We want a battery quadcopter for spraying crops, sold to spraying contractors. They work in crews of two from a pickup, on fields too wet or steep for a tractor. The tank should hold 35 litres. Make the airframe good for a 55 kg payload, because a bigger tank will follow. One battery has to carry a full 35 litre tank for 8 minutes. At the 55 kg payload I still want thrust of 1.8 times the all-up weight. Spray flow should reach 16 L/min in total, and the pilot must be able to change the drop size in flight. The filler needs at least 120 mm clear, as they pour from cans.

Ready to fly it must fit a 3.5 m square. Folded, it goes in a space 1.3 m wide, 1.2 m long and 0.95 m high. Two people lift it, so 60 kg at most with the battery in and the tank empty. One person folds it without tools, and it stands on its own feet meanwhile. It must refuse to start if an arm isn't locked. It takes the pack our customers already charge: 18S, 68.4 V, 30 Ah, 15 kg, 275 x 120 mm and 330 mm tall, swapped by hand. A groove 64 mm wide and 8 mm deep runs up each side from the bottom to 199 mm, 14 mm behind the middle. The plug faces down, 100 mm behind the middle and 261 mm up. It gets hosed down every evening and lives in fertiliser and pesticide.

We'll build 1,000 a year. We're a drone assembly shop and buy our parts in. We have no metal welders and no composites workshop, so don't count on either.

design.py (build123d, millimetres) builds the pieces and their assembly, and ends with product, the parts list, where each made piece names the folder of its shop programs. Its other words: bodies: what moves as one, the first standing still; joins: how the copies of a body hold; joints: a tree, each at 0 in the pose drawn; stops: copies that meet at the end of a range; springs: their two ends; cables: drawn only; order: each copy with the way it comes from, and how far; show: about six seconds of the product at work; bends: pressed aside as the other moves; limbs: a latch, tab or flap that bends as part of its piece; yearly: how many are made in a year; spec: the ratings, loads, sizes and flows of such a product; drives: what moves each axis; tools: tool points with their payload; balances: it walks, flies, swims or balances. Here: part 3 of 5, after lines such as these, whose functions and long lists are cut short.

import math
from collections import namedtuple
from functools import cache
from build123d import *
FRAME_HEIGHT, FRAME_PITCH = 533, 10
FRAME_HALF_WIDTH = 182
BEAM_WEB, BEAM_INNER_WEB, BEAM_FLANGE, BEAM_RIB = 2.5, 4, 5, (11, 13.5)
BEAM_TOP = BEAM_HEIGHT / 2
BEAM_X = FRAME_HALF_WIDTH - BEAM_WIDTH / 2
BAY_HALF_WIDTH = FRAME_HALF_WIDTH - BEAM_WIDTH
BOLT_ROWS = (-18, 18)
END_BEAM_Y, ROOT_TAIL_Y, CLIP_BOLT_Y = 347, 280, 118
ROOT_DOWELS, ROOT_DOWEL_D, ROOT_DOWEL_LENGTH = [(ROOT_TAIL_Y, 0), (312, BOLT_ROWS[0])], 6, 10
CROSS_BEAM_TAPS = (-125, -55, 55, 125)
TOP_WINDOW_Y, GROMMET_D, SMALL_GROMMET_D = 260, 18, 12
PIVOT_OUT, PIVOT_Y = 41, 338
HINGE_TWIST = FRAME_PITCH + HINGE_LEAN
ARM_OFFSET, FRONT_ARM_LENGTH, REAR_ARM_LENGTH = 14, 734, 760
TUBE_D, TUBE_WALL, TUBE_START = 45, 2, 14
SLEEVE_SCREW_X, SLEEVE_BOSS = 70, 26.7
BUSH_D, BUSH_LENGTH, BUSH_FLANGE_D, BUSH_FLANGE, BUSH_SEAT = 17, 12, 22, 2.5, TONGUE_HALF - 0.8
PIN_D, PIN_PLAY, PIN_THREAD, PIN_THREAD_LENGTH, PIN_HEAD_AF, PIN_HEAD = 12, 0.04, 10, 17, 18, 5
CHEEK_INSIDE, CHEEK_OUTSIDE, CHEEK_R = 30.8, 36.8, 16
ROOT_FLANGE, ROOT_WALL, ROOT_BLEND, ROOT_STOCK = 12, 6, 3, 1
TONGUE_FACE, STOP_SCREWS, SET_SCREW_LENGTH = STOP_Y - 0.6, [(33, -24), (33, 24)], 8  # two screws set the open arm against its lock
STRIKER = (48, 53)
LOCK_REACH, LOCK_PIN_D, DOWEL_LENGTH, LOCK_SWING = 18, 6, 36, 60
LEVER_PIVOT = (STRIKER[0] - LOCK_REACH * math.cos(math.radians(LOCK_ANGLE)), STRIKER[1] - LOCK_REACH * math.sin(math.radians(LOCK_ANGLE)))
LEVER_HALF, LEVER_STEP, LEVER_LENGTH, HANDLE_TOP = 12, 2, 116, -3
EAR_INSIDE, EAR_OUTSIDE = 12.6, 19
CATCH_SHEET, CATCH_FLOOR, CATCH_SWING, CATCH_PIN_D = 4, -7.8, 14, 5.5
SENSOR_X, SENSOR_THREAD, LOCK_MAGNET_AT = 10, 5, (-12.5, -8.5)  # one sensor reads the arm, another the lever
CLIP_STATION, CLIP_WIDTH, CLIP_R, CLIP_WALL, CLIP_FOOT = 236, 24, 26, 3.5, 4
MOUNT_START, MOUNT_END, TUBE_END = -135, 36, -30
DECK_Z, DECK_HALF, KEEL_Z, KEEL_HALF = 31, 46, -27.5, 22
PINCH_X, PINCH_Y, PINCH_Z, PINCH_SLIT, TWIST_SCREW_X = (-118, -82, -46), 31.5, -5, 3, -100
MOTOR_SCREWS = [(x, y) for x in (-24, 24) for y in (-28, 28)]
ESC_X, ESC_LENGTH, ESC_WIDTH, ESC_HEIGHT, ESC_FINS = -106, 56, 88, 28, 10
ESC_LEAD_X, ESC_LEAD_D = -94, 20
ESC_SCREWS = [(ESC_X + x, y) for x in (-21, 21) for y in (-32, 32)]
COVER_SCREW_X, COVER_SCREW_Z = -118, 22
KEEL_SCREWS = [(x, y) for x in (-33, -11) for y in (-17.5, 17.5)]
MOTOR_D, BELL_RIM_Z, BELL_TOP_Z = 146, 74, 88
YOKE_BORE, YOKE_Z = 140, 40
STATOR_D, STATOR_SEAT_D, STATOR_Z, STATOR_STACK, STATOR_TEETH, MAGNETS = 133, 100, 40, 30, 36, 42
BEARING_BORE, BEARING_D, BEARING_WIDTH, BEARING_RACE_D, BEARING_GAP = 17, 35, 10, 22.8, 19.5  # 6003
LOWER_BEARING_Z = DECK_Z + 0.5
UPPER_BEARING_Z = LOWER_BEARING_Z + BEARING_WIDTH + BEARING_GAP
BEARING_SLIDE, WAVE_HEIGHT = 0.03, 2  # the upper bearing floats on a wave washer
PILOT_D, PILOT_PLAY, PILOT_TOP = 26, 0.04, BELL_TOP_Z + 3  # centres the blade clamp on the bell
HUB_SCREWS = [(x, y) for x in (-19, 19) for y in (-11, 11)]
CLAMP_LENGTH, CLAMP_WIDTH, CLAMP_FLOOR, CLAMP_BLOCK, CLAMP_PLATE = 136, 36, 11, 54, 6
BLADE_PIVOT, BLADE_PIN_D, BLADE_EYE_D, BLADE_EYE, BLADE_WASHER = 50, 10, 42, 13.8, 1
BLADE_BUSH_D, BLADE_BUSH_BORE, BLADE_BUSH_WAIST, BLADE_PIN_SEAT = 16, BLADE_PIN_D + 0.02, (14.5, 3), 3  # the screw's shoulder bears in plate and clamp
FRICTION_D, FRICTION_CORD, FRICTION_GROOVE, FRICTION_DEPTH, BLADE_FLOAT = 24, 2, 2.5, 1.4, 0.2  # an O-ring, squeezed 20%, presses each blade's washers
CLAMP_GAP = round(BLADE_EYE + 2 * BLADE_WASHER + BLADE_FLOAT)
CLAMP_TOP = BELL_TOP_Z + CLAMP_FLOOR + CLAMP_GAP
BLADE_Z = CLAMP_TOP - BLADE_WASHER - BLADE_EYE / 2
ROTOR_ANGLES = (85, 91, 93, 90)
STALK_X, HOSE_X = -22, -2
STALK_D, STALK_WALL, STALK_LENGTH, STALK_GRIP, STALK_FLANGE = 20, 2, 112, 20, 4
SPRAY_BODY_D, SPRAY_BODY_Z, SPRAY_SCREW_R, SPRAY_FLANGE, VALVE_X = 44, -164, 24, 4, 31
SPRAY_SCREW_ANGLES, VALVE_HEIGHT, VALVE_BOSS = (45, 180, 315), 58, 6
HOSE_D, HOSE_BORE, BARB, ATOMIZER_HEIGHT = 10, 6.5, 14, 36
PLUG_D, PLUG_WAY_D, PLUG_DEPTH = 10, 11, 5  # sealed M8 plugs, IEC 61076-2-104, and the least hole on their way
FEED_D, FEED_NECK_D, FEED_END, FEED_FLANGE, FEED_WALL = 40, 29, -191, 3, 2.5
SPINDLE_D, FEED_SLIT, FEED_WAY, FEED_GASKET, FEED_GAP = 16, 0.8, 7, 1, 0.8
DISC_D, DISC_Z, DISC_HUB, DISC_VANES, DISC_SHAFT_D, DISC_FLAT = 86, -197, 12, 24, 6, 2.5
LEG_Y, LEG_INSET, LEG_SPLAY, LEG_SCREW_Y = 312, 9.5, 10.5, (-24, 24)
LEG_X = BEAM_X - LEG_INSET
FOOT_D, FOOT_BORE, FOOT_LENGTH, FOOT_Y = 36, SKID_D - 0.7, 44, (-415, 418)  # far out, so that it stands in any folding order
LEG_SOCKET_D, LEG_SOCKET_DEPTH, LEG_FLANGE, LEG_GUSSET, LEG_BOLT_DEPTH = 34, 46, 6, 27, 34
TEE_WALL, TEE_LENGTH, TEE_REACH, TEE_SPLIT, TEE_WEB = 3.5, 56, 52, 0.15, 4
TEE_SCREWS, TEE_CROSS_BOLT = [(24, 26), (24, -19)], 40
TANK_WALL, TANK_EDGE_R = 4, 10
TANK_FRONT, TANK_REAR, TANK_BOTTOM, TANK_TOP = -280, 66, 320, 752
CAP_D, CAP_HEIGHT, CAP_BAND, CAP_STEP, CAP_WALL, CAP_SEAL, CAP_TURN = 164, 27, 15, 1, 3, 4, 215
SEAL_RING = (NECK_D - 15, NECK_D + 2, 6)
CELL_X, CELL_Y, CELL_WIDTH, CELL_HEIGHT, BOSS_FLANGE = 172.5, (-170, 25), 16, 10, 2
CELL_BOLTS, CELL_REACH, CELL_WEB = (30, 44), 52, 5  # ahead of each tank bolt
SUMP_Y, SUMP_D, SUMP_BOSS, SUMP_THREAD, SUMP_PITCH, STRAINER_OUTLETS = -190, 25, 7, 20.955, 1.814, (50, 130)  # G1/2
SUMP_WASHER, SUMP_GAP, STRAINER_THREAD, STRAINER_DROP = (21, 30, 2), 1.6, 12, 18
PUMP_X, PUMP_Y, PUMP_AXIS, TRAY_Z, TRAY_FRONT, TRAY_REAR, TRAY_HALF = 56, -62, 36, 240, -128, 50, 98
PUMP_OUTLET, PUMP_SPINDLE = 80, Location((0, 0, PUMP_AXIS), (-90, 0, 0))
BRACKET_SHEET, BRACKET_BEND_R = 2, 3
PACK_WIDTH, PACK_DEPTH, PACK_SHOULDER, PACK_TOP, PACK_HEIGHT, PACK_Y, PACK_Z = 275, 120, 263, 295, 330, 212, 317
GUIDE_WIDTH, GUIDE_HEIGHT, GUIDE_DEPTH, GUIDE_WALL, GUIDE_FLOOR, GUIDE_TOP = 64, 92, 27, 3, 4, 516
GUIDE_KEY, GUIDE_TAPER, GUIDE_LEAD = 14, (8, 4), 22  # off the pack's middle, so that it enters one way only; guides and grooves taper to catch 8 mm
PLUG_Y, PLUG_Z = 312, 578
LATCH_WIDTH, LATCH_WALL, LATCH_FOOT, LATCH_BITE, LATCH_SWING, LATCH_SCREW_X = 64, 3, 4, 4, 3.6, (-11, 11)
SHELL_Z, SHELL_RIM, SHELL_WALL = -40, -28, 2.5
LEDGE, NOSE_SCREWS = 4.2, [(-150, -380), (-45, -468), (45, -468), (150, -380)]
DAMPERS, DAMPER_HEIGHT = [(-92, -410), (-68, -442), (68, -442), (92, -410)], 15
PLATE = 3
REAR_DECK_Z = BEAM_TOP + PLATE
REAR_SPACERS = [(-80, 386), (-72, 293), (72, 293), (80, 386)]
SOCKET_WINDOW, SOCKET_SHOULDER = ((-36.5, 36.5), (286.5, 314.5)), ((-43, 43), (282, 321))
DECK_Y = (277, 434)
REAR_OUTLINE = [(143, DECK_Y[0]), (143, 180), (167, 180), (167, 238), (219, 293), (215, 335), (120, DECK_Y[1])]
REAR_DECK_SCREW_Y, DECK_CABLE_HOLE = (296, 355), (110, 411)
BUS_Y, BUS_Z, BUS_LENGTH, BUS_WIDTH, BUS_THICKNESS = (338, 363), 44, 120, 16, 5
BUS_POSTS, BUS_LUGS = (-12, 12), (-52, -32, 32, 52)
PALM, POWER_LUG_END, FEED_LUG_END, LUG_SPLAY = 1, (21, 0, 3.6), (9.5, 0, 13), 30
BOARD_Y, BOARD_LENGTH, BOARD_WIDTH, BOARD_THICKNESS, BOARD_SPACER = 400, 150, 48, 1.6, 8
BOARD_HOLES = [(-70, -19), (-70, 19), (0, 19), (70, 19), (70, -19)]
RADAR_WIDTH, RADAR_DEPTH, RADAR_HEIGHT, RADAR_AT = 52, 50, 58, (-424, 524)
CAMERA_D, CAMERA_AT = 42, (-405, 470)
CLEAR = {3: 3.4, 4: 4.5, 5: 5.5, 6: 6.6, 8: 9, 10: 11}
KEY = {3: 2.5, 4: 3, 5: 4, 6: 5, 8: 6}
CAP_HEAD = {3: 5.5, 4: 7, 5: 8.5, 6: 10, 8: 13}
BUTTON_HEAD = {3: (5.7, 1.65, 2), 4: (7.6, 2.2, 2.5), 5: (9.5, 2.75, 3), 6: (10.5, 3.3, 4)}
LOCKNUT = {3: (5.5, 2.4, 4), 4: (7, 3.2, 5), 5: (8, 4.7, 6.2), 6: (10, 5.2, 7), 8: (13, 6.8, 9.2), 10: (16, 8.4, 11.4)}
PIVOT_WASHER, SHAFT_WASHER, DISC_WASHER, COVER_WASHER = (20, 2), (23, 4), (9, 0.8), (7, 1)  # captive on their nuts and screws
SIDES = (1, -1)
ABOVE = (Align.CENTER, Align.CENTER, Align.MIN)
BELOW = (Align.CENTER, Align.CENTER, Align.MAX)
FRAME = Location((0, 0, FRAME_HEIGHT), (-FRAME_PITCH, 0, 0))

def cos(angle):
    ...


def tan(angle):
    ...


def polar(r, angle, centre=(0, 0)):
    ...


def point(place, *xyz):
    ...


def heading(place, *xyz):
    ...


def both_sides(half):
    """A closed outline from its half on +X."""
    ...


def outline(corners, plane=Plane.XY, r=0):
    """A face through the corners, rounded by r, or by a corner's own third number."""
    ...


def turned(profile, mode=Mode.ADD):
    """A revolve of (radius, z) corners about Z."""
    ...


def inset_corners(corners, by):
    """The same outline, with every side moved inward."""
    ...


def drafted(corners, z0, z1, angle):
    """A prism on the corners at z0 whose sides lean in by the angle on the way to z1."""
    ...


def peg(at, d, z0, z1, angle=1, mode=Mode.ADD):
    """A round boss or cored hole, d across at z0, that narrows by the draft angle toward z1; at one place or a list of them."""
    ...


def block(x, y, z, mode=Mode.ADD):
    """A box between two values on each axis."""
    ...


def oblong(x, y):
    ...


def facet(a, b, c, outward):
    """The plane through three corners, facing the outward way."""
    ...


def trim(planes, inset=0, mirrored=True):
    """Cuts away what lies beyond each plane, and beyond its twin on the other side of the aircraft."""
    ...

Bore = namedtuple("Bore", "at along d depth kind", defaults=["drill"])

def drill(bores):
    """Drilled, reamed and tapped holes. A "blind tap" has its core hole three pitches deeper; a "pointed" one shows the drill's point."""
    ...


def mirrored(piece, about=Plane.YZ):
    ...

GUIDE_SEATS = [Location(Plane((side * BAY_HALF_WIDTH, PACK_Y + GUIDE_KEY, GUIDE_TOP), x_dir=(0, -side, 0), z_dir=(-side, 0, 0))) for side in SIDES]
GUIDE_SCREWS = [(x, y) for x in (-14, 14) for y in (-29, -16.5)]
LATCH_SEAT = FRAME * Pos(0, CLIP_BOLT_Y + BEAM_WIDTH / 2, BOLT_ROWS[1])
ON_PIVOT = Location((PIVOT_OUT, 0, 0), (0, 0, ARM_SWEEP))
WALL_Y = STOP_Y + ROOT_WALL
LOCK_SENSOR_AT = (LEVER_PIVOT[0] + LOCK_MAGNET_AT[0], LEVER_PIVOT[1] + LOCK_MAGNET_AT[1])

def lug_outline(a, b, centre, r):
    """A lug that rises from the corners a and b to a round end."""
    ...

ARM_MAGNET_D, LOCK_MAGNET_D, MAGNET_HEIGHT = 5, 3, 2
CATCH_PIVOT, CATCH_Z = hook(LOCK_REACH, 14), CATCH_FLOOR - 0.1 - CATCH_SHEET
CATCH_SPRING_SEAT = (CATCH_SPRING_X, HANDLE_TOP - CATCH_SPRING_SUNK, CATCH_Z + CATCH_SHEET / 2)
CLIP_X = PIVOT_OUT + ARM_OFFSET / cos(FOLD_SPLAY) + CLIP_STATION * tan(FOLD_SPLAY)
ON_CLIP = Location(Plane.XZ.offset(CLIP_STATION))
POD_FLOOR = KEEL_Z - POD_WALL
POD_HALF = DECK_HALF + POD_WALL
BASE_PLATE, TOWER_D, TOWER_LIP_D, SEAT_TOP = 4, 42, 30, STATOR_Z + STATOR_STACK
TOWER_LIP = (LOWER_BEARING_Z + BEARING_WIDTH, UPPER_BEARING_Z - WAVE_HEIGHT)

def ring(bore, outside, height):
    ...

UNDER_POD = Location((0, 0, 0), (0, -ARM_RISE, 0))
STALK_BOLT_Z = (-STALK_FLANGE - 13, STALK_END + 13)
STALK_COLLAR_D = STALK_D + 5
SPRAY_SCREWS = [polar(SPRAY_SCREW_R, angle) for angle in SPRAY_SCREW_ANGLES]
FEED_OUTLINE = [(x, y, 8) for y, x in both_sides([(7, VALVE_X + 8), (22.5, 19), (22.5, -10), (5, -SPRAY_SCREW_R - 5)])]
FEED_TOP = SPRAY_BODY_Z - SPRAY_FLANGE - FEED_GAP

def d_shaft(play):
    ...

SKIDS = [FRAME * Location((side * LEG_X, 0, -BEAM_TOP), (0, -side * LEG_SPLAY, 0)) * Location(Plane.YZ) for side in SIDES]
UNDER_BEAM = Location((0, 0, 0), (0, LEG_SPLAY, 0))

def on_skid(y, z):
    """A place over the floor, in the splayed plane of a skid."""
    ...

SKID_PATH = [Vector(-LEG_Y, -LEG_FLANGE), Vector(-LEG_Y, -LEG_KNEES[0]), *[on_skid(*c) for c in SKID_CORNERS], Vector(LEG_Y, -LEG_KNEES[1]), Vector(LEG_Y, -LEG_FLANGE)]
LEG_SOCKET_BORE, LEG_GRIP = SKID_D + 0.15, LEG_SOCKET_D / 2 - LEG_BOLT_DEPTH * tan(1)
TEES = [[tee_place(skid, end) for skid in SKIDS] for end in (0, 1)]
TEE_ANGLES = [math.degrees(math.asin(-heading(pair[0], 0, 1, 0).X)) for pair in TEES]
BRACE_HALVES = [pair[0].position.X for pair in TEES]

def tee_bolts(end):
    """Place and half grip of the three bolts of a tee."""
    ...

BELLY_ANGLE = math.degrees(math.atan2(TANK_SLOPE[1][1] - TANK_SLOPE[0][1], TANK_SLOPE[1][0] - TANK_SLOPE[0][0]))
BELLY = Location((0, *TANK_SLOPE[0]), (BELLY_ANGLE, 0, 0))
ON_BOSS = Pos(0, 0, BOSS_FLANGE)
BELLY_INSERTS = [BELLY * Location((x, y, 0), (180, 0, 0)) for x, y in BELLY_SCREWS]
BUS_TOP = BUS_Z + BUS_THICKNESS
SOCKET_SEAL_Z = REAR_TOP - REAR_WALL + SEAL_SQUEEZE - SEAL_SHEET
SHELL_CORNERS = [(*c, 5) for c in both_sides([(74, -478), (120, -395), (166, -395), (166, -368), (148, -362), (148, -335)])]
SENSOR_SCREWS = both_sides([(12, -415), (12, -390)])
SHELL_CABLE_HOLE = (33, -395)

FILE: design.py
def make_lower_shell():
    """The ribbed pan that closes the nose from below and carries the avionics"""
    floor = SHELL_Z + SHELL_WALL
    on_beam = [(x, -END_BEAM_Y) for x in CROSS_BEAM_TAPS]
    ribs = [oblong((x - 0.9, x + 0.9), (-480, -330)) for x in (*CROSS_BEAM_TAPS, -20, 20)] + [oblong((-170, 170), (y - 0.9, y + 0.9)) for y in (-455, -428, -368)]
    with BuildPart() as room:
        add(drafted(inset_corners(SHELL_CORNERS, SHELL_WALL), SHELL_RIM, floor, 1.5))
        add([drafted(rib, floor - 1, floor + 7, 1) for rib in ribs], mode=Mode.SUBTRACT)
    with BuildPart() as shell:
        add(drafted(SHELL_CORNERS, SHELL_RIM, SHELL_Z, 1.5))
        add(room.part, mode=Mode.SUBTRACT)
        peg(NOSE_SCREWS + on_beam, 9, floor - 1, -BEAM_TOP)
        for spots, d in ((NOSE_SCREWS + DAMPERS, 3), (on_beam + SENSOR_SCREWS, 4)):
            peg(spots, CLEAR[d], SHELL_Z, -BEAM_TOP, -0.6, Mode.SUBTRACT)
        peg(SHELL_CABLE_HOLE, 12, SHELL_Z, floor, -2, Mode.SUBTRACT)
    return shell.part


def flat_plate(corners, bores, windows=(), thickness=PLATE, r=5):
    with BuildPart() as plate:
        extrude(outline(corners, r=r), thickness)
        for window in windows:
            extrude(outline(window, r=8), thickness, mode=Mode.SUBTRACT)
        if bores:
            drill(bores)
    return plate.part


def tapped(places, d, thickness=PLATE):
    return [Bore((x, y, thickness), (0, 0, -1), d, thickness, "tap") for x, y in places]


# Units on the damped tray: place, turn, case size
AVIONICS = {"Flight controller": ((-24, -430), 90, (42, 58, 20)), "Positioning unit": ((38, -430), 90, (42, 30, 16)), "Bus hub": ((-66, -383), 0, (42, 30, 16)),
            "Receiver": ((0, -383), 0, (42, 30, 16)), "Power module": ((66, -383), 0, (42, 30, 16))}
AVIONICS_EAR, SOCKET_PITCH, SOCKET_DEPTH = 25, 12, 5
AVIONICS_SCREWS = [polar(side * AVIONICS_EAR, turn, at) for at, turn, _ in AVIONICS.values() for side in SIDES]
TRAY_BORES = tapped(AVIONICS_SCREWS, 3)


def make_avionics_tray():
    corners = both_sides([(62, -461), (100, -416), (100, -366)])
    return flat_plate(corners, TRAY_BORES + [Bore((*at, PLATE), (0, 0, -1), CLEAR[3], PLATE) for at in DAMPERS] + [Bore((*SHELL_CABLE_HOLE, PLATE), (0, 0, -1), SMALL_GROMMET_D, PLATE)])


SOCKET_SCREWS = [(x, y) for x in (-50, 50) for y in (296, 324)]
RADAR_BRACKET_Y, RADAR_BRACKET_SCREWS = 372, [(-36, 392), (36, 392)]
DECK_SCREWS = [*[(side * BEAM_X, y) for side in SIDES for y in REAR_DECK_SCREW_Y], *[(x, END_BEAM_Y) for x in CROSS_BEAM_TAPS]]
DECK_BORES = tapped([*REAR_SPACERS, *RADAR_BRACKET_SCREWS, *[(x, BOARD_Y + y) for x, y in BOARD_HOLES]], 3)


def make_rear_deck():
    corners = both_sides([(FRAME_HALF_WIDTH - 1, DECK_Y[0]), (FRAME_HALF_WIDTH - 1, 370), REAR_OUTLINE[-1]])
    leads = [Bore((*at, PLATE), (0, 0, -1), GROMMET_D, PLATE) for at in both_sides([DECK_CABLE_HOLE])]
    windows = [oblong((side * 102, side * 152), (285, 331)) for side in SIDES]
    return flat_plate(corners, DECK_BORES + [Bore((*at, PLATE), (0, 0, -1), CLEAR[4], PLATE) for at in DECK_SCREWS + SOCKET_SCREWS] + leads, windows)


BUS_BORES = tapped([(x, 0) for x in BUS_LUGS], 5, BUS_THICKNESS)


def make_bus_bar():
    posts = [Bore((x, 0, BUS_THICKNESS), (0, 0, -1), CLEAR[6], BUS_THICKNESS) for x in BUS_POSTS]
    return flat_plate(oblong((-BUS_LENGTH / 2, BUS_LENGTH / 2), (-BUS_WIDTH / 2, BUS_WIDTH / 2)), BUS_BORES + posts, thickness=BUS_THICKNESS, r=4)


def make_distribution_board():
    holes = [Bore((*at, BOARD_THICKNESS), (0, 0, -1), 3.2, BOARD_THICKNESS) for at in BOARD_HOLES]
    return flat_plate(oblong((-BOARD_LENGTH / 2, BOARD_LENGTH / 2), (-BOARD_WIDTH / 2, BOARD_WIDTH / 2)), holes, thickness=BOARD_THICKNESS, r=0)


def bent_section(corners, plane):
    """The section of a bracket whose outer face runs through the corners, always turning left."""
    outer = [Vector(c) for c in corners]
    inward = [Vector(0, 0, 1).cross(b - a).normalized() for a, b in zip(outer, outer[1:])]
    inner = [p + (a + b) * (BRACKET_SHEET / (1 + a.dot(b))) for p, a, b in zip(outer, inward[:1] + inward, inward + inward[-1:])]
    def bent(points, r):
        return [(p.X, p.Y, r if 0 < k < len(points) - 1 else 0) for k, p in enumerate(points)]
    return outline(bent(outer, BRACKET_BEND_R + BRACKET_SHEET) + bent(inner, BRACKET_BEND_R)[::-1], plane)


PUMP_SEAT = BELLY * ON_BOSS.inverse()
PUMP_BRACKET_PATH = [tuple(point(PUMP_SEAT, 0, 103, 0))[1:], (TRAY_FRONT, PUMP_SEAT.position.Z + (TRAY_FRONT - PUMP_SEAT.position.Y) * tan(BELLY_ANGLE)),
                     (TRAY_FRONT, TRAY_Z - BRACKET_SHEET), (TRAY_REAR, TRAY_Z - BRACKET_SHEET)]
PUMP_SCREWS, METER_Y, METER_SCREWS = [(x, y) for x in (-13, 13) for y in (22, 62)], 24, [(0, -12), (0, 12)]
TRAY_SCREWS = [*[(side * PUMP_X + x, PUMP_Y + y) for side in SIDES for x, y in PUMP_SCREWS], *[(x, METER_Y + y) for x, y in METER_SCREWS]]


def make_pump_bracket():
    with BuildPart() as bracket:
        extrude(bent_section(PUMP_BRACKET_PATH, Plane.YZ), TRAY_HALF, both=True)
        extrude(PUMP_SEAT * outline(oblong((-128, 128), (35, 103)), r=6), -BRACKET_SHEET)
        extrude(PUMP_SEAT * outline(oblong((-84, 84), (48, 90)), r=8), -BRACKET_SHEET, mode=Mode.SUBTRACT)
        drill([Bore((side * (PUMP_X - 6), TRAY_FRONT, TRAY_Z + PUMP_AXIS + 4), (0, 1, 0), 44, BRACKET_SHEET) for side in SIDES])
        drill([Bore((*at, TRAY_Z), (0, 0, -1), CLEAR[4], BRACKET_SHEET) for at in TRAY_SCREWS])
        drill([Bore(place.position, heading(place, 0, 0, 1), 8, BOSS_FLANGE + BRACKET_SHEET) for place in BELLY_INSERTS])
    return bracket.part


FRONT_RADAR, CAMERA = Pos(0, *RADAR_AT), Location((0, *CAMERA_AT), (15, 0, 0))
YOKE_HALF = RADAR_WIDTH / 2 + BRACKET_SHEET
RADAR_SIDE_SCREWS, RADAR_BACK_SCREWS = [(8, -16), (8, 14)], [(-16, -10), (16, -10)]
YOKE_SCREWS = [Location(Plane(p, z_dir=(side, 0, 0))) for side in SIDES
               for p in (*[point(FRONT_RADAR, side * YOKE_HALF, *at) for at in RADAR_SIDE_SCREWS], point(CAMERA, side * YOKE_HALF, 0, 0))]
SENSOR_YOKE_PATH = [(YOKE_HALF, -150), (YOKE_HALF, SHELL_Z), (4, SHELL_Z)]


def make_left_sensor_bracket():
    with BuildPart() as yoke:
        extrude(bent_section(SENSOR_YOKE_PATH, Plane.XZ), 450)
        extrude(outline([(-426, -30), (-426, -100, 8), (-396, -144, 8), (-378, -144, 8), (-378, -30)], Plane.YZ), 40, both=True, mode=Mode.INTERSECT)
        drill([Bore((FRAME.inverse() * place).position, heading(place, 0, 0, -1), CLEAR[4], BRACKET_SHEET) for place in YOKE_SCREWS[:3]])
        drill([Bore((*at, SHELL_Z), (0, 0, -1), CLEAR[4], BRACKET_SHEET) for at in SENSOR_SCREWS[:2]])
    return yoke.part


def make_right_sensor_bracket():
    return mirrored(make_left_sensor_bracket())


RADAR_BRACKET_PATH = [(404, BEAM_TOP), (RADAR_BRACKET_Y, BEAM_TOP), polar(62, FRAME_PITCH - 90, (RADAR_BRACKET_Y, BEAM_TOP))]
REAR_RADAR = Location(point(FRAME, 0, RADAR_BRACKET_Y, BEAM_TOP) + Vector(0, BRACKET_SHEET + RADAR_DEPTH / 2, -43), (0, 0, 180))
REAR_RADAR_SCREWS = [REAR_RADAR * Location(Plane((x, RADAR_DEPTH / 2 + BRACKET_SHEET, z), z_dir=(0, 1, 0))) for x, z in RADAR_BACK_SCREWS]


def make_radar_bracket():
    """Holds the rear radar upright under the pitched deck"""
    with BuildPart() as bracket:
        extrude(bent_section(RADAR_BRACKET_PATH, Plane.YZ), 45, both=True)
        drill([Bore((*at, BEAM_TOP), (0, 0, -1), CLEAR[3], BRACKET_SHEET) for at in RADAR_BRACKET_SCREWS])
        drill([Bore(p.position, heading(p, 0, 0, -1), CLEAR[4], BRACKET_SHEET) for p in [FRAME.inverse() * place for place in REAR_RADAR_SCREWS]])
    return bracket.part


def make_cap_seal():
    """Closed-cell EPDM foam, squeezed by a third"""
    return ring(*SEAL_RING)


# ---------------------------------------------------------------- Bought parts


def hexagon(af, z0, z1, mode=Mode.ADD):
    extrude(outline([polar(af / 2 / cos(30), angle) for angle in range(0, 360, 60)], Plane.XY.offset(z0)), z1 - z0, mode=mode)


def shank(d, length):
    tip = min(0.12 * d, 0.6)
    return [(d / 2, 0), (d / 2, tip - length), (d / 2 - tip, -length), (0, -length)]


@cache
def make_cap_screw(d, length):
    with BuildPart() as screw:
        turned([(0, d), (0.45 * CAP_HEAD[d], d), (CAP_HEAD[d] / 2, 0.9 * d), (CAP_HEAD[d] / 2, 0), *shank(d, length)])
        hexagon(KEY[d], 0.45 * d, d, Mode.SUBTRACT)
    return screw.part


@cache
def make_button_screw(d, length):
    across, high, key = BUTTON_HEAD[d]
    with BuildPart() as screw:
        turned([(0, high), (0.22 * across, high), (0.455 * across, 0.4 * high), (across / 2, 0.15 * high), (across / 2, 0), *shank(d, length)])
        hexagon(key, 0.4 * high, high, Mode.SUBTRACT)
    return screw.part


def make_tapping_screw():
    with BuildPart() as screw:
        turned([(0, 2.4), (1.8, 2.4), (2.75, 1.4), (2.75, 0), (1.45, 0), (1.45, -16.7), (0.3, -19), (0, -19)])
        block((-1.4, 1.4), (-0.35, 0.35), (1.1, 2.4), Mode.SUBTRACT)
        block((-0.35, 0.35), (-1.4, 1.4), (1.1, 2.4), Mode.SUBTRACT)
    return screw.part


def make_set_screw(d):
    with BuildPart() as screw:
        turned([(0, 0), *shank(d, SET_SCREW_LENGTH)])
        hexagon(d / 2, -3.1, 0, Mode.SUBTRACT)
    return screw.part

@cache
def make_locknut(d):
    af, body, high = LOCKNUT[d]
    with BuildPart() as nut:
        hexagon(af, 0, high)
        turned([(d / 2, 0), (af / 2 - 0.01, 0), (0.6 * af, 0.08 * af), (0.6 * af, body - 0.08 * af), (af / 2 - 0.01, body), (0.47 * af, body), (0.4 * af, high), (d / 2, high)], Mode.INTERSECT)
    return nut.part


def with_washer(screw_or_nut, bore, across, thick):
    with BuildPart() as captive:
        add(screw_or_nut)
        turned(oblong((bore / 2, across / 2), (-thick, 0)))
    return captive.part


def make_thin_nut():
    with BuildPart() as nut:
        hexagon(16, 0, 5)
        drill([Bore((0, 0, 0), (0, 0, 1), 10, 5)])
    return nut.part


def make_dowel(d=LOCK_PIN_D, length=DOWEL_LENGTH):
    with BuildPart() as dowel:
        turned([(0, 0), (d / 2 - 0.6, 0), (d / 2, 0.6), (d / 2, length - 0.6), (d / 2 - 0.6, length), (0, length)])
    return dowel.part


def make_hex_spacer(d, length):
    with BuildPart() as spacer:
        hexagon(LOCKNUT[d][0], 0, length)
        turned([(0, 0), *shank(d, 6)])
        drill([Bore((0, 0, length), (0, 0, -1), d, min(7, length - 2))])
    return spacer.part


def make_heat_set_insert():
    with BuildPart() as insert:
        turned(oblong((1.5, 2), (-4, 0)))
    return insert.part


def make_grommet(hole, length=5):
    r = hole / 2
    with BuildPart() as grommet:
        turned([(r - 1.3, -length), (r + 0.25, -length), (r + 0.25, 0), (r + 2.5, 0), (r + 2.5, 2, 1), (r - 1.3, 2, 1)])
    return grommet.part


def make_bush():
    with BuildPart() as bush:
        turned([(PIN_D / 2, BUSH_FLANGE), (BUSH_FLANGE_D / 2, BUSH_FLANGE), (BUSH_FLANGE_D / 2, 0), (BUSH_D / 2 + 0.02, 0), (BUSH_D / 2 + 0.02, 0.5 - BUSH_LENGTH),
                (BUSH_D / 2 - 0.4, -BUSH_LENGTH), (PIN_D / 2, -BUSH_LENGTH)])
    return bush.part


def make_magnet(d):
    with BuildPart() as magnet:
        Cylinder(d / 2, MAGNET_HEIGHT, align=ABOVE)
    return magnet.part


CATCH_SHOULDER = CATCH_SHEET + 0.2


def make_catch_screw():
    r = CATCH_PIN_D / 2
    with BuildPart() as screw:
        turned([(0, 2.4), (4.25, 2.4, 0.8), (4.25, 0), (r, 0), (r, -CATCH_SHOULDER), *[(x, z - CATCH_SHOULDER) for x, z in shank(4, 6)]])
        block((-5, 5), (-0.5, 0.5), (1.2, 2.4), Mode.SUBTRACT)
    return screw.part


def make_reed_sensor():
    with BuildPart() as sensor:
        Cylinder(SENSOR_THREAD / 2, ROOT_WALL - 0.6, align=BELOW)
        hexagon(7, 0, 4)
    return sensor.part


def make_arm_tube(length):
    """Along X, with its origin on the rotor's axis."""
    with BuildPart() as tube:
        with BuildSketch(Plane.YZ.offset(TUBE_END)):
            Circle(TUBE_D / 2)
            Circle(TUBE_D / 2 - TUBE_WALL, mode=Mode.SUBTRACT)
        extrude(amount=TUBE_START - length - TUBE_END)
        drill([Bore((TWIST_SCREW_X, 0, 0), (0, 0, -1), 5.1, TUBE_D), Bore((ESC_LEAD_X, 0, 0), (0, 0, 1), ESC_LEAD_D, TUBE_D)])
        with BuildSketch(), Locations((SLEEVE_SCREW_X - length, 0)):
            SlotOverall(10, 4.2, rotation=90)
        extrude(amount=TUBE_D, both=True, mode=Mode.SUBTRACT)
    return tube.part


def make_stator():
    yoke = STATOR_SEAT_D / 2 + 4
    with BuildPart() as stator:
        with BuildSketch(Plane.XY.offset(STATOR_Z)):
            Circle(yoke)
            Circle(STATOR_SEAT_D / 2 + 0.03, mode=Mode.SUBTRACT)
            with PolarLocations(STATOR_D / 2, STATOR_TEETH):
                Rectangle(STATOR_D / 2 - yoke + 1, 4.5, align=(Align.MAX, Align.CENTER))
        extrude(amount=STATOR_STACK)
        with BuildSketch(Plane.XY.offset(STATOR_Z - 3)), PolarLocations(yoke + 6, STATOR_TEETH):
            Rectangle(10, 8.6)
        extrude(amount=STATOR_STACK + 6)
    return stator.part


def make_magnet_ring():
    with BuildPart() as magnets:
        turned(oblong((YOKE_BORE / 2, MOTOR_D / 2), (YOKE_Z, BELL_RIM_Z)))
        with BuildSketch(Plane.XY.offset(STATOR_Z)), PolarLocations(STATOR_D / 2 + 0.6, MAGNETS):
            Rectangle(3.5, 8, align=(Align.MIN, Align.CENTER))
        extrude(amount=STATOR_STACK)
    return magnets.part


def make_speed_controller():
    """A potted, finned case with a sunk screw hole at each corner."""
    with BuildPart() as esc:
        Box(ESC_LENGTH, ESC_WIDTH, ESC_HEIGHT + ESC_FINS, align=ABOVE)
        chamfer(esc.edges().group_by(Axis.Z)[-1].filter_by(Axis.X), 9)
        fillet(esc.edges().filter_by(Axis.Z), 4)
        with Locations((0, 0, ESC_HEIGHT)), GridLocations(0, 7, 1, 7):
            Box(ESC_LENGTH, 4.5, ESC_FINS, align=ABOVE, mode=Mode.SUBTRACT)
        with Locations(*[(x - ESC_X, y, 4) for x, y in ESC_SCREWS]):
            Cylinder(4.6, ESC_HEIGHT + ESC_FINS, align=ABOVE, mode=Mode.SUBTRACT)
            Cylinder(CLEAR[4] / 2, 4, align=BELOW, mode=Mode.SUBTRACT)
        drill([Bore((ESC_LEAD_X - ESC_X, 0, 0), (0, 0, 1), ESC_LEAD_D - 1, PLUG_DEPTH)])  # socket for power and signal
    return esc.part


BLADE_SHOULDER, BLADE_THREAD = CLAMP_PLATE + CLAMP_GAP + BLADE_PIN_SEAT, CLAMP_FLOOR - BLADE_PIN_SEAT


def make_shoulder_screw():
    r = BLADE_PIN_D / 2 - 0.02
    with BuildPart() as screw:
        turned([(0, 4), (7.4, 4), (8, 3.4), (8, 0), (r, 0), (r, -BLADE_SHOULDER), *[(x, z - BLADE_SHOULDER) for x, z in shank(8, BLADE_THREAD)]])
        hexagon(5, 0.5, 4, Mode.SUBTRACT)
    return screw.part


def make_wave_washer():
    strip = 0.4
    wave = [(x, (WAVE_HEIGHT + 0.2 - strip) * crest) for x, crest in both_sides([(4, 1), (14, 0), (BEARING_D / 2, 0)])]
    wave.sort()
    with BuildPart() as washer:
        extrude(outline(wave + [(x, z + strip) for x, z in reversed(wave)], Plane.XZ), BEARING_D, both=True)
        turned(oblong((14.2, BEARING_D / 2 - 0.4), (0, 2 * WAVE_HEIGHT)), Mode.INTERSECT)
    return washer.part


def make_friction_ring():
    with BuildPart() as o_ring:
        Torus(FRICTION_D / 2, FRICTION_CORD / 2)
    return o_ring.part


def make_atomizer_motor():
    """A sealed motor whose flange also takes the valve; its origin is on the flange's upper face."""
    nose = FEED_END + 1 - SPRAY_BODY_Z
    with BuildPart() as motor:
        extrude(outline(FEED_OUTLINE), -SPRAY_FLANGE)
        turned([(0, ATOMIZER_HEIGHT), (17.5, ATOMIZER_HEIGHT), (17.5, 0), (SPINDLE_D / 2, 0), (SPINDLE_D / 2, nose), (0, nose)])
        peg((VALVE_X, 0), 13.8, 0, VALVE_BOSS)
        drill([Bore((VALVE_X, 0, VALVE_BOSS), (0, 0, -1), 10, VALVE_BOSS + SPRAY_FLANGE), Bore((0, 0, nose), (0, 0, 1), 8.06, 28 - nose), Bore((0, 0, nose), (0, 0, 1), 13, 6),
               Bore((0, 0, ATOMIZER_HEIGHT), (0, 0, -1), PLUG_D, PLUG_DEPTH), *[Bore((*at, 0), (0, 0, -1), 3.2, SPRAY_FLANGE) for at in SPRAY_SCREWS]])
    return motor.part


def make_atomizer_shaft():
    seat = DISC_Z + DISC_HUB - SPRAY_BODY_Z
    with BuildPart() as shaft:
        turned(oblong((0, 4), (seat, 27.95)))
        extrude(Pos(0, 0, seat) * d_shaft(0), 0.3 - DISC_HUB)
        drill([Bore((0, 0, seat - DISC_HUB), (0, 0, 1), 3, 9)])
    return shaft.part


def barb(at, along):
    """A hose tail with its bore, and the union nut that clamps the hose on it."""
    nut = [(4, 3), (7.2, 3), (7.2, BARB), (5.8, BARB), (5.8, 5), (4, 5)]
    with Locations(Plane(at, z_dir=along)):
        add(Solid.revolve(outline([(0, -8), (4, -8), *nut, (4, BARB - 6), (4.6, BARB - 6), (3.8, BARB), (0, BARB)], Plane.XZ), 360, Axis.Z))
    drill([Bore(Vector(at) + Vector(along) * BARB, -Vector(along), HOSE_BORE, BARB + 9)])


def make_anti_drip_valve():
    with BuildPart() as valve:
        turned([(0, -SPRAY_FLANGE), (5, -SPRAY_FLANGE), (5, VALVE_BOSS), (6.5, VALVE_BOSS), (6.5, VALVE_BOSS + 2), (5, VALVE_BOSS + 4), (5, 34), (8, 38), (8, 54), (5, VALVE_HEIGHT), (0, VALVE_HEIGHT)])
        hexagon(15, 42, 50)
        barb((0, 0, VALVE_HEIGHT), (0, 0, 1))
        drill([Bore((0, 0, -SPRAY_FLANGE), (0, 0, 1), HOSE_BORE, VALVE_HEIGHT)])
    return valve.part


def make_pump():
    """A magnetically coupled impeller pump; its origin is under the volute, its axis along Y"""
    with BuildPart() as barrel:
        turned([(0, -15), (32, -15, 5), (32, 15, 2), (25, 15), (25, 85, 3), (0, 85)])
    with BuildPart() as pump:
        add(PUMP_SPINDLE * barrel.part)
        block((-19, 19), (14, 70), (0, 22))
        block((-8, 8), (-8, 8), (PUMP_AXIS, PUMP_OUTLET + 7))
        barb((0, -15, PUMP_AXIS), (0, -1, 0))
        barb((0, 8, PUMP_OUTLET), (0, 1, 0))
        drill([Bore((0, -9, PUMP_AXIS), (0, 1, 0), 54, 18), Bore((0, 9, PUMP_AXIS), (0, 1, 0), 20.08, 40), Bore((0, 0, PUMP_AXIS), (0, 0, 1), 8, PUMP_OUTLET - PUMP_AXIS + 4)])
        drill([Bore((*at, 0), (0, 0, 1), 4, 9) for at in PUMP_SCREWS])
    return pump.part


def make_impeller():
    with BuildPart() as impeller:
        turned([(0, 5), (24, 5), (24, 8), (10, 8), (10, 48.95), (0, 48.95)])
        with BuildSketch(Plane.XY.offset(5)), PolarLocations(15, 6):
            Rectangle(17, 2, rotation=35)
        extrude(amount=-13)
    return impeller.part


def make_flow_meter():
    with BuildPart() as meter:
        extrude(outline(both_sides([(13, 0), (13, PUMP_OUTLET - 12), (PUMP_X + 14, PUMP_OUTLET - 12), (PUMP_X + 14, PUMP_OUTLET + 12)]), Plane.XZ, 3), 18, both=True)
        for x in (-PUMP_X, PUMP_X):
            for end in SIDES:
                barb((x, end * 18, PUMP_OUTLET), (0, end, 0))
            drill([Bore((x, -18, PUMP_OUTLET), (0, 1, 0), HOSE_BORE, 36)])
        drill([Bore((*at, 0), (0, 0, 1), 4, 9) for at in METER_SCREWS])
    return meter.part


def make_sump_boss():
    with BuildPart() as boss:  # G1/2 thread
        turned([(SUMP_THREAD / 2, TANK_WALL), (SUMP_D / 2, TANK_WALL), (SUMP_D / 2, 0), (21, 0), (21, -3), (15, -SUMP_BOSS), (SUMP_THREAD / 2, -SUMP_BOSS)])
    return boss.part


def make_strainer():
    """A bowl strainer with two outlets and a drain plug. The bowl swivels on its hexagon nipple, so that the outlets are aimed once that is tight"""
    floor = -STRAINER_DROP - 12
    with BuildPart() as strainer:
        turned([(0, STRAINER_THREAD), (SUMP_THREAD / 2, STRAINER_THREAD), (SUMP_THREAD / 2, -6), (22, -6, 2), (22, floor, 4), (0, floor)])
        hexagon(30, -6, 0)
        hexagon(17, floor - 5, floor)
        for angle in STRAINER_OUTLETS:
            barb((*polar(22, angle), -STRAINER_DROP), (*polar(1, angle), 0))
        turned([(0, STRAINER_THREAD), (7.5, STRAINER_THREAD), (7.5, -9), (18, -9), (18, floor + 4), (0, floor + 4)], Mode.SUBTRACT)
    return strainer.part


def make_tank_insert():
    with BuildPart() as insert:
        turned([(3, BOSS_FLANGE), (9, BOSS_FLANGE), (9, 0), (5, 0), (5, -12), (4, -13), (0, -13), (0, -10), (3, -10)])
    return insert.part


def make_load_cell():
    """A bending beam on a foot. Its origin is where the tank stands on its free end"""
    with BuildPart() as cell:
        block((-CELL_WIDTH / 2, CELL_WIDTH / 2), (-CELL_REACH, CELL_WIDTH / 2), (1 - CELL_HEIGHT, 0))
        block((-CELL_WIDTH / 2, CELL_WIDTH / 2), (-CELL_REACH, 7 - CELL_BOLTS[0]), (-CELL_HEIGHT, 0))
        drill([Bore((0, 0, 0), (0, 0, -1), CLEAR[6], CELL_HEIGHT), Bore((0, 0, -CELL_WEB), (0, 0, -1), 11.5, CELL_HEIGHT), *CELL_BORES])
        drill([Bore((CELL_WIDTH / 2, y, 0.5 - CELL_HEIGHT / 2), (-1, 0, 0), 6, CELL_WIDTH) for y in (-13, -18)])
    return cell.part


CELL_BORES = [Bore((0, -ahead, -CELL_HEIGHT), (0, 0, 1), 5, CELL_HEIGHT) for ahead in CELL_BOLTS]


def make_level_sensor():
    with BuildPart() as sensor:
        turned([(0, 11), (15, 11, 2), (15, 0), *shank(6, 8)])
    return sensor.part


def make_vent():
    with BuildPart() as vent:
        turned([(4.6, -8), (5.5, -8), (6.4, -CAP_WALL - 0.6), (6.4, -CAP_WALL - 0.1), (5.9, -CAP_WALL - 0.1), (5.9, 0), (13, 0), (13, 7, 3), (2, 7)])
    return vent.part


GROOVE_X = BAY_HALF_WIDTH - GUIDE_DEPTH - 0.5
PLUG_BLADES = (-20, 20)


def make_battery():
    x, y, plug, rest = PACK_WIDTH / 2, PACK_DEPTH / 2, PLUG_Z - PACK_Z, GUIDE_TOP - PACK_Z - 0.35
    with BuildPart() as pack:
        extrude(outline(oblong((-x, x), (-y, y)), r=7), PACK_TOP)
        trim([facet((x, 0, PACK_SHOULDER), (x, 1, PACK_SHOULDER), (x - 32, 0, PACK_TOP), (0, 0, 1))])
        for side in SIDES:
            for k in range(3):
                block((side * (x - 14 - 10 * k), side * (x - 1 - 10 * k)), (8 - y, y - 8), (PACK_SHOULDER, PACK_SHOULDER + 6 + 10 * k))
            block((side * GROOVE_X, side * x), (GUIDE_KEY - GUIDE_WIDTH / 2, GUIDE_KEY + GUIDE_WIDTH / 2), (0, rest), Mode.SUBTRACT)
            mouth = [oblong((side * (GROOVE_X - deeper), side * x), (-GUIDE_WIDTH / 2 - wider, GUIDE_WIDTH / 2 + wider)) for wider, deeper in ((6, GUIDE_TAPER[1]), (0, 0))]
            loft([outline(corners, Plane((0, GUIDE_KEY, z))) for corners, z in zip(mouth, (0, GUIDE_LEAD))], mode=Mode.SUBTRACT)
            extrude(outline(oblong((side * (LATCH_WIDTH / 2 + 10), side * (x - 16)), (8, 190)), Plane.XZ.offset(y), 6), -2, mode=Mode.SUBTRACT)
        extrude(outline(both_sides([(72, PACK_TOP), (56, PACK_HEIGHT)]), Plane.XZ), 10, both=True)
        extrude(outline(oblong((-48, 48), (PACK_TOP + 1, PACK_HEIGHT - 10)), Plane.XZ, 8), 10, both=True, mode=Mode.SUBTRACT)
        extrude(outline([(40, plug), (PLUG_Y - PACK_Y + 16, plug), (PLUG_Y - PACK_Y + 16, plug + 12), (y, PACK_TOP), (40, PACK_TOP)], Plane.YZ), 40, both=True)
        for blade in PLUG_BLADES:
            extrude(outline(both_sides([(0.5, -20), (2, -17), (2, 0)]), Plane((blade, PLUG_Y - PACK_Y, plug), x_dir=(0, 1, 0), z_dir=(1, 0, 0))), 9, both=True)
    return pack.part


def make_battery_socket():
    """The socket stands upright on a foot that suits the pitched deck"""
    with BuildPart() as socket:
        block(*SOCKET_SHOULDER, (SOCKET_SEAL_Z - 3, SOCKET_SEAL_Z))
        with Locations(FRAME.inverse()):
            block((-35, 35), (PLUG_Y - 12, PLUG_Y + 12), (480, PLUG_Z))
            for blade in PLUG_BLADES:
                slot = (blade - 9.3, blade + 9.3), (PLUG_Y - 2, PLUG_Y + 2)
                block(*slot, (PLUG_Z - 22, PLUG_Z), Mode.SUBTRACT)
                add(drafted(oblong(*slot), PLUG_Z - 3, PLUG_Z, -35), mode=Mode.SUBTRACT)
        split(bisect_by=Plane.XY.offset(REAR_DECK_Z), keep=Keep.TOP)
        block((-56, 56), (290, 330), (REAR_DECK_Z, REAR_DECK_Z + 5))
        block((-24, 24), (320, BUS_Y[1] + BUS_WIDTH / 2), (REAR_DECK_Z, BUS_Z))
        with Locations((0, sum(BUS_Y) / 2, BUS_Z + BUS_THICKNESS / 2)):  # a barrier between the bus bars
            Box(BUS_LENGTH + 4, 3, BUS_THICKNESS + 10)
        drill([Bore((x, y, BUS_Z), (0, 0, -1), 6, 11) for x in BUS_POSTS for y in BUS_Y] + [Bore((*at, REAR_DECK_Z), (0, 0, 1), CLEAR[4], 5) for at in SOCKET_SCREWS])
    return socket.part


def make_cable_lug(stud, barrel, end, back):
    """A flat palm and a crimp barrel, whose mouth is at the end"""
    with BuildPart() as lug:
        extrude(lug_outline((13, -3), (13, 3), (0, 0), 5.5), PALM, dir=(0, 0, 1))
        with Locations(Plane(end, z_dir=back)):
            Cylinder(barrel / 2, 12.5, align=ABOVE)
        drill([Bore((0, 0, 0), (0, 0, 1), stud + 0.4, PALM), Bore(end, back, 0.62 * barrel, 9)])
    return lug.part


def unit_sockets(width):
    """Keyed, sealed sockets in a row along each side of a unit's lid; a wide unit has a third row between them."""
    rows = (-0.5, 0.5, 0)[:2 + (width > 4 * SOCKET_PITCH)]
    return [(SOCKET_PITCH * column, (width - SOCKET_PITCH) * row) for row in rows for column in (-1, 0, 1)]


def make_avionics_unit(name):
    length, width, height = AVIONICS[name][2]
    with BuildPart() as unit:
        with BuildSketch():
            SlotCenterToCenter(2 * AVIONICS_EAR, 9)
        extrude(amount=3)
        extrude(outline(oblong((-length / 2, length / 2), (-width / 2, width / 2)), r=3), height)
        chamfer(unit.edges().group_by(Axis.Z)[-1], 1)
        with Locations(*[(*at, height) for at in unit_sockets(width)]):
            Box(9, 6.5, SOCKET_DEPTH, align=BELOW, mode=Mode.SUBTRACT)
        drill([Bore((side * AVIONICS_EAR, 0, 0), (0, 0, 1), CLEAR[3], 3) for side in SIDES])
    return unit.part


def make_damper():
    with BuildPart() as damper:
        turned([(0, 0), (6, 0), (6, 3), (4.5, DAMPER_HEIGHT / 2), (6, DAMPER_HEIGHT - 3), (6, DAMPER_HEIGHT), (0, DAMPER_HEIGHT)])
        drill([Bore((0, 0, 0), (0, 0, 1), 3, 5), Bore((0, 0, DAMPER_HEIGHT), (0, 0, -1), 3, 5)])
    return damper.part


RADAR_BORES = ([Bore((side * RADAR_WIDTH / 2, *at), (-side, 0, 0), 4, 7) for side in SIDES for at in RADAR_SIDE_SCREWS]
               + [Bore((x, RADAR_DEPTH / 2, z), (0, -1, 0), 4, 7) for x, z in RADAR_BACK_SCREWS])
CAMERA_BORES = [Bore((side * RADAR_WIDTH / 2, 0, 0), (-side, 0, 0), 4, 7) for side in SIDES]
RADAR_SOCKETS = [Bore((6, RADAR_DEPTH / 2, -8), (0, -1, 0), PLUG_D, PLUG_DEPTH), Bore((-RADAR_WIDTH / 2, -6, 10), (1, 0, 0), PLUG_D, PLUG_DEPTH)]
CAMERA_SOCKET = Bore((0, CAMERA_D / 2, 0), (0, -1, 0), PLUG_D, PLUG_DEPTH)


def make_radar():
    with BuildPart() as radar:
        Box(RADAR_WIDTH, RADAR_DEPTH, RADAR_HEIGHT)
        fillet(radar.edges(), 3)
        drill(RADAR_BORES + RADAR_SOCKETS)
    return radar.part


def make_camera():
    with BuildPart() as camera:
        Cylinder(CAMERA_D / 2, RADAR_WIDTH, rotation=(0, 90, 0))
        fillet(camera.edges().filter_by(GeomType.CIRCLE), 6)
        with Locations(Plane.XZ):
            Cylinder(11, CAMERA_D / 2 + 6, align=ABOVE)
        drill([*CAMERA_BORES, CAMERA_SOCKET, Bore((0, -CAMERA_D / 2 - 6, 0), (0, 1, 0), 16, 2)])
    return camera.part


def make_lamp():
    with BuildPart() as lamp:
        extrude(outline(oblong((-12, 12), (-50, 20)), r=6), 7)
        with Locations((0, -15, 7)), GridLocations(0, 22, 1, 3):
            Cone(9.5, 7, 2, align=ABOVE)
        Cylinder(5, 11, align=BELOW)
    return lamp.part


def make_antenna():
    with BuildPart() as antenna:
        Cylinder(11, 42, align=BELOW)
    return antenna.part


def make_link_antenna():
    with BuildPart() as antenna:
        Box(12, 60, 1, align=ABOVE)
        Box(6, 8, 4, align=ABOVE)
    return antenna.part


# ---------------------------------------------------------------- Where everything goes

FLIP = Rot(180, 0, 0)
ARMS = ["front left", "front right", "rear left", "rear right"]
LEFT_ARMS, RIGHT_ARMS, CW_ARMS, CCW_ARMS, REAR_ARMS = (0, 2), (1, 3), (0, 3), (1, 2), (2, 3)  # diagonal rotors turn the same way, so that it steers in yaw
ROOTS = [FRAME * end * Location((side * FRAME_HALF_WIDTH, PIVOT_Y, 0), (HINGE_TWIST, 90 - 90 * side, 0)) for end in (FLIP, Location()) for side in SIDES]
HINGES = [root * ON_PIVOT for root in ROOTS]
UPRIGHT = [Location() if heading(hinge, 0, 0, 1).Z > 0 else FLIP for hinge in HINGES]
PINS = [hinge * up for hinge, up in zip(HINGES, UPRIGHT)]
LEVERS = [hinge * Pos(*LEVER_PIVOT) for hinge in HINGES]


def arm_end(hinge, length):
    out = heading(hinge, 1, 0, 0)
    return Location(Plane(point(hinge, length, ARM_OFFSET, 0), x_dir=out, z_dir=Vector(0, 0, 1) - out * out.Z))


def each(places, *offsets):
    return [place * offset for place in places for offset in offsets]


def up_at(spots, z):
    return [Pos(*spot, z) for spot in spots]


def down_at(spots, z):
    return [Pos(*spot, z) * FLIP for spot in spots]


def facing(at, way):
    return Location(Plane(at, z_dir=way))


MOTORS = [arm_end(hinge, REAR_ARM_LENGTH if k in REAR_ARMS else FRONT_ARM_LENGTH) for k, hinge in enumerate(HINGES)]
HUBS = [motor * Rot(0, 0, angle) for motor, angle in zip(MOTORS, ROTOR_ANGLES)]
TUBES = [f"{end} arm tube-{k}" for end in ("Front", "Rear") for k in (1, 2)]
BLADES = each(HUBS, *[Rot(0, 0, angle) * Pos(BLADE_PIVOT, 0, BLADE_Z) for angle in (0, 180)])
CW_BLADES, CCW_BLADES = [[BLADES[2 * k + b] for k in arms for b in (0, 1)] for arms in (CW_ARMS, CCW_ARMS)]
SPRAYS = [MOTORS[k] * Pos(STALK_X, 0, POD_FLOOR) * UNDER_POD.inverse() for k in REAR_ARMS]
HEADS = [spray * Rot(0, 0, side * 90) for spray, side in zip(SPRAYS, SIDES)]  # each valve stands on the tail side of its stalk
LEG_SOCKETS = [FRAME * Location((side * LEG_X, end * LEG_Y, -BEAM_TOP), (0, 0, 90 - 90 * side)) * UNDER_BEAM.inverse() for side in SIDES for end in (-1, 1)]
PUMPS = [Pos(side * PUMP_X, PUMP_Y, TRAY_Z) for side in SIDES]
CELLS = [FRAME * Pos(side * CELL_X, y, BEAM_TOP + CELL_HEIGHT) for side in SIDES for y in CELL_Y]
TRAY_TOP = SHELL_Z + SHELL_WALL + DAMPER_HEIGHT + PLATE
BOARD_Z = REAR_DECK_Z + BOARD_SPACER
BOARD_SPOTS = [(x, BOARD_Y + y) for x, y in BOARD_HOLES]
SUMP = Pos(0, SUMP_Y, TANK_BOTTOM)
FEED_POSTS = [(side * BUS_POSTS[1], y) for side, y in zip(SIDES, BUS_Y)]


def on_frame(*offsets):
    return each([FRAME], *offsets)


def through_beams(x, stations, way=1):
    return on_frame(*[facing((side * x, y, z), (way * side, 0, 0)) for side in SIDES for y in stations for z in BOLT_ROWS])


def power_lug(k, pole):
    """The lug of one pole of arm k. The inner ones point away from the other bar."""
    side, inner = SIDES[k % 2], (k in REAR_ARMS) == (pole > 0)
    return FRAME * Location((side * BUS_LUGS[2 if inner else 3], BUS_Y[SIDES.index(pole)], BUS_TOP), (0, 0, 90 - 90 * side - side * pole * inner * LUG_SPLAY))


POWER_LUGS = [power_lug(k, pole) for k in range(4) for pole in SIDES]
AT = {
    "Left beam": on_frame(Pos(BEAM_X, 0, 0)),
    "Right beam": on_frame(Pos(-BEAM_X, 0, 0)),
    "Cross beam": on_frame(Pos(0, -END_BEAM_Y, 0), Pos(0, END_BEAM_Y, 0) * FLIP),
    "Middle beam": on_frame(Pos(0, CLIP_BOLT_Y, 0)),
    "Left hinge root": [ROOTS[k] for k in LEFT_ARMS],
    "Right hinge root": [ROOTS[k] for k in RIGHT_ARMS],
    "Root dowel": on_frame(*[facing((side * (FRAME_HALF_WIDTH - BEAM_WEB), end * y, end * z), (side, 0, 0)) for end in (-1, 1) for side in SIDES for y, z in ROOT_DOWELS]),
    "Left arm clip": [ROOTS[k] * ON_CLIP for k in LEFT_ARMS],
    "Right arm clip": [ROOTS[k] * ON_CLIP for k in RIGHT_ARMS],
    "Clip pad": each(ROOTS, ON_CLIP * Pos(CLIP_X, 0, 0)),
    "Clip limiter": through_beams(FRAME_HALF_WIDTH, (-CLIP_BOLT_Y,)) + through_beams(FRAME_HALF_WIDTH, (CLIP_BOLT_Y,)),
    "Frame bolt": through_beams(FRAME_HALF_WIDTH + ROOT_FLANGE, (-END_BEAM_Y, END_BEAM_Y)),
    "Middle bolt": through_beams(FRAME_HALF_WIDTH + CLIP_FOOT, (CLIP_BOLT_Y,)),
    "Beam bolt": through_beams(FRAME_HALF_WIDTH + ROOT_FLANGE, (-ROOT_TAIL_Y, ROOT_TAIL_Y)),
    "Clip bolt": through_beams(BAY_HALF_WIDTH, (-CLIP_BOLT_Y,), -1),
    "Clip nut": through_beams(FRAME_HALF_WIDTH + CLIP_FOOT, (-CLIP_BOLT_Y,)),
    "Beam nut": through_beams(BAY_HALF_WIDTH, (-ROOT_TAIL_Y, ROOT_TAIL_Y), -1),
    "Battery guide": GUIDE_SEATS,
    "Guide screw": each(GUIDE_SEATS, *up_at(GUIDE_SCREWS, GUIDE_FLOOR)),
    "Battery latch": [Location()],
    "Latch screw": [LATCH_SEAT * facing((x, LATCH_FOOT, 0), (0, 1, 0)) for x in LATCH_SCREW_X],
    "Leg socket": LEG_SOCKETS,
    "Leg socket screw": each(LEG_SOCKETS, *[UNDER_BEAM * p for p in down_at([(LEG_INSET, y) for y in LEG_SCREW_Y], -LEG_FLANGE)]),
    "Skid": SKIDS,
    "Foot": each(SKIDS, *[facing(on_skid(y, FOOT_D / 2), SKID_PATH[4] - SKID_PATH[3]) for y in FOOT_Y]),
    "Leg bolt": each(LEG_SOCKETS, facing((0, LEG_GRIP, -LEG_BOLT_DEPTH), (0, 1, 0))),
    "Leg nut": each(LEG_SOCKETS, facing((0, -LEG_GRIP, -LEG_BOLT_DEPTH), (0, -1, 0))),
    "Front tee": TEES[0],
    "Front tee cap": TEES[0],
    "Rear tee": TEES[1],
    "Rear tee cap": TEES[1],
    "Front brace": [TEES[0][0] * Rot(0, 0, TEE_ANGLES[0]) * Pos(BRACE_HALVES[0], 0, 0)],
    "Rear brace": [TEES[1][0] * Rot(0, 0, TEE_ANGLES[1]) * Pos(BRACE_HALVES[1], 0, 0)],
    "Tee screw": each(TEES[0] + TEES[1], *up_at(TEE_SCREWS, TEE_WEB)),
    "Brace bolt": [tee * Pos(*at, grip) for end in (0, 1) for tee in TEES[end] for at, grip in tee_bolts(end)[2:]],
    "Tee nut": [tee * Pos(*at, -grip) * FLIP for end in (0, 1) for tee in TEES[end] for at, grip in tee_bolts(end)],
    "Arm sleeve": HINGES,
    "Hinge bush": each(HINGES, Pos(0, 0, BUSH_SEAT), FLIP * Pos(0, 0, BUSH_SEAT)),
    "Striker pin": each(HINGES, Pos(*STRIKER, -DOWEL_LENGTH / 2)),
    "Arm magnet": each(HINGES, facing((SENSOR_X, TONGUE_FACE - MAGNET_HEIGHT, 0), (0, 1, 0))),
    "Sleeve screw": each(HINGES, *up_at([(SLEEVE_SCREW_X, ARM_OFFSET)], SLEEVE_BOSS), *down_at([(SLEEVE_SCREW_X, ARM_OFFSET)], -SLEEVE_BOSS)),
    "Pivot pin": each(PINS, Pos(0, 0, CHEEK_OUTSIDE)),
    "Pivot nut": each(PINS, FLIP * Pos(0, 0, CHEEK_OUTSIDE + PIVOT_WASHER[1])),
    "Lock lever": LEVERS,
    "Lock spring": LEVERS,
    "Lock magnet": each(LEVERS, Pos(*LOCK_MAGNET_AT, -LEVER_HALF)),
    "Safety catch": each(LEVERS, Pos(0, 0, CATCH_Z)),
    "Catch spring": each(LEVERS, facing(CATCH_SPRING_SEAT, (0, 1, 0))),
    "Catch screw": each(LEVERS, *down_at([CATCH_PIVOT], CATCH_FLOOR - CATCH_SHOULDER)),
    "Lever pin": each(LEVERS, Pos(0, 0, -DOWEL_LENGTH / 2)),
    "Stop screw": each(HINGES, *[facing((x, TONGUE_FACE + SET_SCREW_LENGTH, z), (0, 1, 0)) for x, z in STOP_SCREWS]),
    "Arm sensor": each(HINGES, facing((SENSOR_X, WALL_Y, 0), (0, 1, 0))),
    "Lock sensor": each(HINGES, *down_at([LOCK_SENSOR_AT], 0.14 - EAR_OUTSIDE)),
    "Front arm tube": MOTORS[:2],
    "Rear arm tube": MOTORS[2:],
    "Motor mount": MOTORS,
    "Pinch screw": each(MOTORS, *down_at([(x, PINCH_Y) for x in PINCH_X], PINCH_Z)),
    "Anti-twist screw": each(MOTORS, *down_at([(TWIST_SCREW_X, 0)], KEEL_Z + 0.2)),
    "Motor base": MOTORS,
    "Motor screw": each(MOTORS, *up_at(MOTOR_SCREWS, DECK_Z + BASE_PLATE)),
    "Bearing outer ring": each(MOTORS, Pos(0, 0, UPPER_BEARING_Z), Pos(0, 0, LOWER_BEARING_Z)),
    "Bearing inner ring": each(MOTORS, Pos(0, 0, UPPER_BEARING_Z), Pos(0, 0, LOWER_BEARING_Z)),

    "Wave washer": each(MOTORS, Pos(0, 0, TOWER_LIP[1])),
    "Inner spacer": each(MOTORS, Pos(0, 0, TOWER_LIP[0])),
    "Motor shaft": each(MOTORS, Pos(0, 0, LOWER_BEARING_Z)),
    "Stator": MOTORS,
    "Magnet ring": HUBS,
    "Motor bell": HUBS,
    "Shaft screw": each(HUBS, Pos(0, 0, PILOT_TOP + SHAFT_WASHER[1])),
    "Speed controller": each(MOTORS, Pos(ESC_X, 0, DECK_Z)),
    "Controller screw": each(MOTORS, *up_at(ESC_SCREWS, DECK_Z + 4)),
    "Motor cover": MOTORS,
    "Motor cover screw": each(MOTORS, *[facing((COVER_SCREW_X, side * (POD_HALF + 0.12), COVER_SCREW_Z), (0, side, 0)) for side in SIDES]),
    "Keel plate": each(MOTORS[:2], Pos(0, 0, POD_FLOOR - PLATE)),
    "Keel screw": each(MOTORS[:2], *down_at(KEEL_SCREWS, POD_FLOOR - PLATE)),
    "Blade clamp": each(HUBS, Pos(0, 0, BELL_TOP_Z)),
    "Clamp plate": each(HUBS, Pos(0, 0, CLAMP_TOP)),
    "Hub screw": each(HUBS, *up_at(HUB_SCREWS, CLAMP_TOP + CLAMP_PLATE)),
    "CW blade": CW_BLADES,
    "CW spar": CW_BLADES,
    "CCW blade": CCW_BLADES,
    "CCW spar": CCW_BLADES,
    "Blade bush": BLADES,
    "Friction ring": each(HUBS, *up_at(both_sides([(BLADE_PIVOT, 0)]), BELL_TOP_Z + CLAMP_FLOOR + (BLADE_FLOAT - FRICTION_DEPTH) / 2)),
    "Blade washer": each(BLADES, Pos(0, 0, -BLADE_EYE / 2 - BLADE_WASHER), Pos(0, 0, BLADE_EYE / 2)),
    "Blade screw": each(BLADES, Pos(0, 0, CLAMP_TOP + CLAMP_PLATE - BLADE_Z)),
    "Stalk grommet": each(MOTORS[2:], *down_at([(STALK_X, 0)], KEEL_Z)),
    "Stalk socket": SPRAYS,
    "Stalk socket screw": each(MOTORS[2:], *down_at(KEEL_SCREWS, POD_FLOOR - STALK_FLANGE)),
    "Stalk": SPRAYS,
    **{piece: [place * facing((0, way * (STALK_COLLAR_D / 2 + 0.1), z), (0, way, 0)) for pair in zip(SPRAYS, HEADS) for place, z in zip(pair, STALK_BOLT_Z)]
       for piece, way in zip(("Stalk bolt", "Stalk nut"), SIDES)},
    "Atomizer housing": HEADS,
    "Atomizer motor": each(HEADS, Pos(0, 0, SPRAY_BODY_Z)),
    "Atomizer shaft": each(SPRAYS, Pos(0, 0, SPRAY_BODY_Z)),
    "Feed gasket": each(HEADS, Pos(0, 0, FEED_TOP + FEED_GAP - FEED_GASKET)),
    "Feed ring": HEADS,
    "Atomizer screw": each(HEADS, *down_at(SPRAY_SCREWS, FEED_TOP - FEED_FLANGE)),
    "Anti-drip valve": each(HEADS, Pos(VALVE_X, 0, SPRAY_BODY_Z)),
    "Spray disc": each(SPRAYS, Pos(0, 0, DISC_Z)),
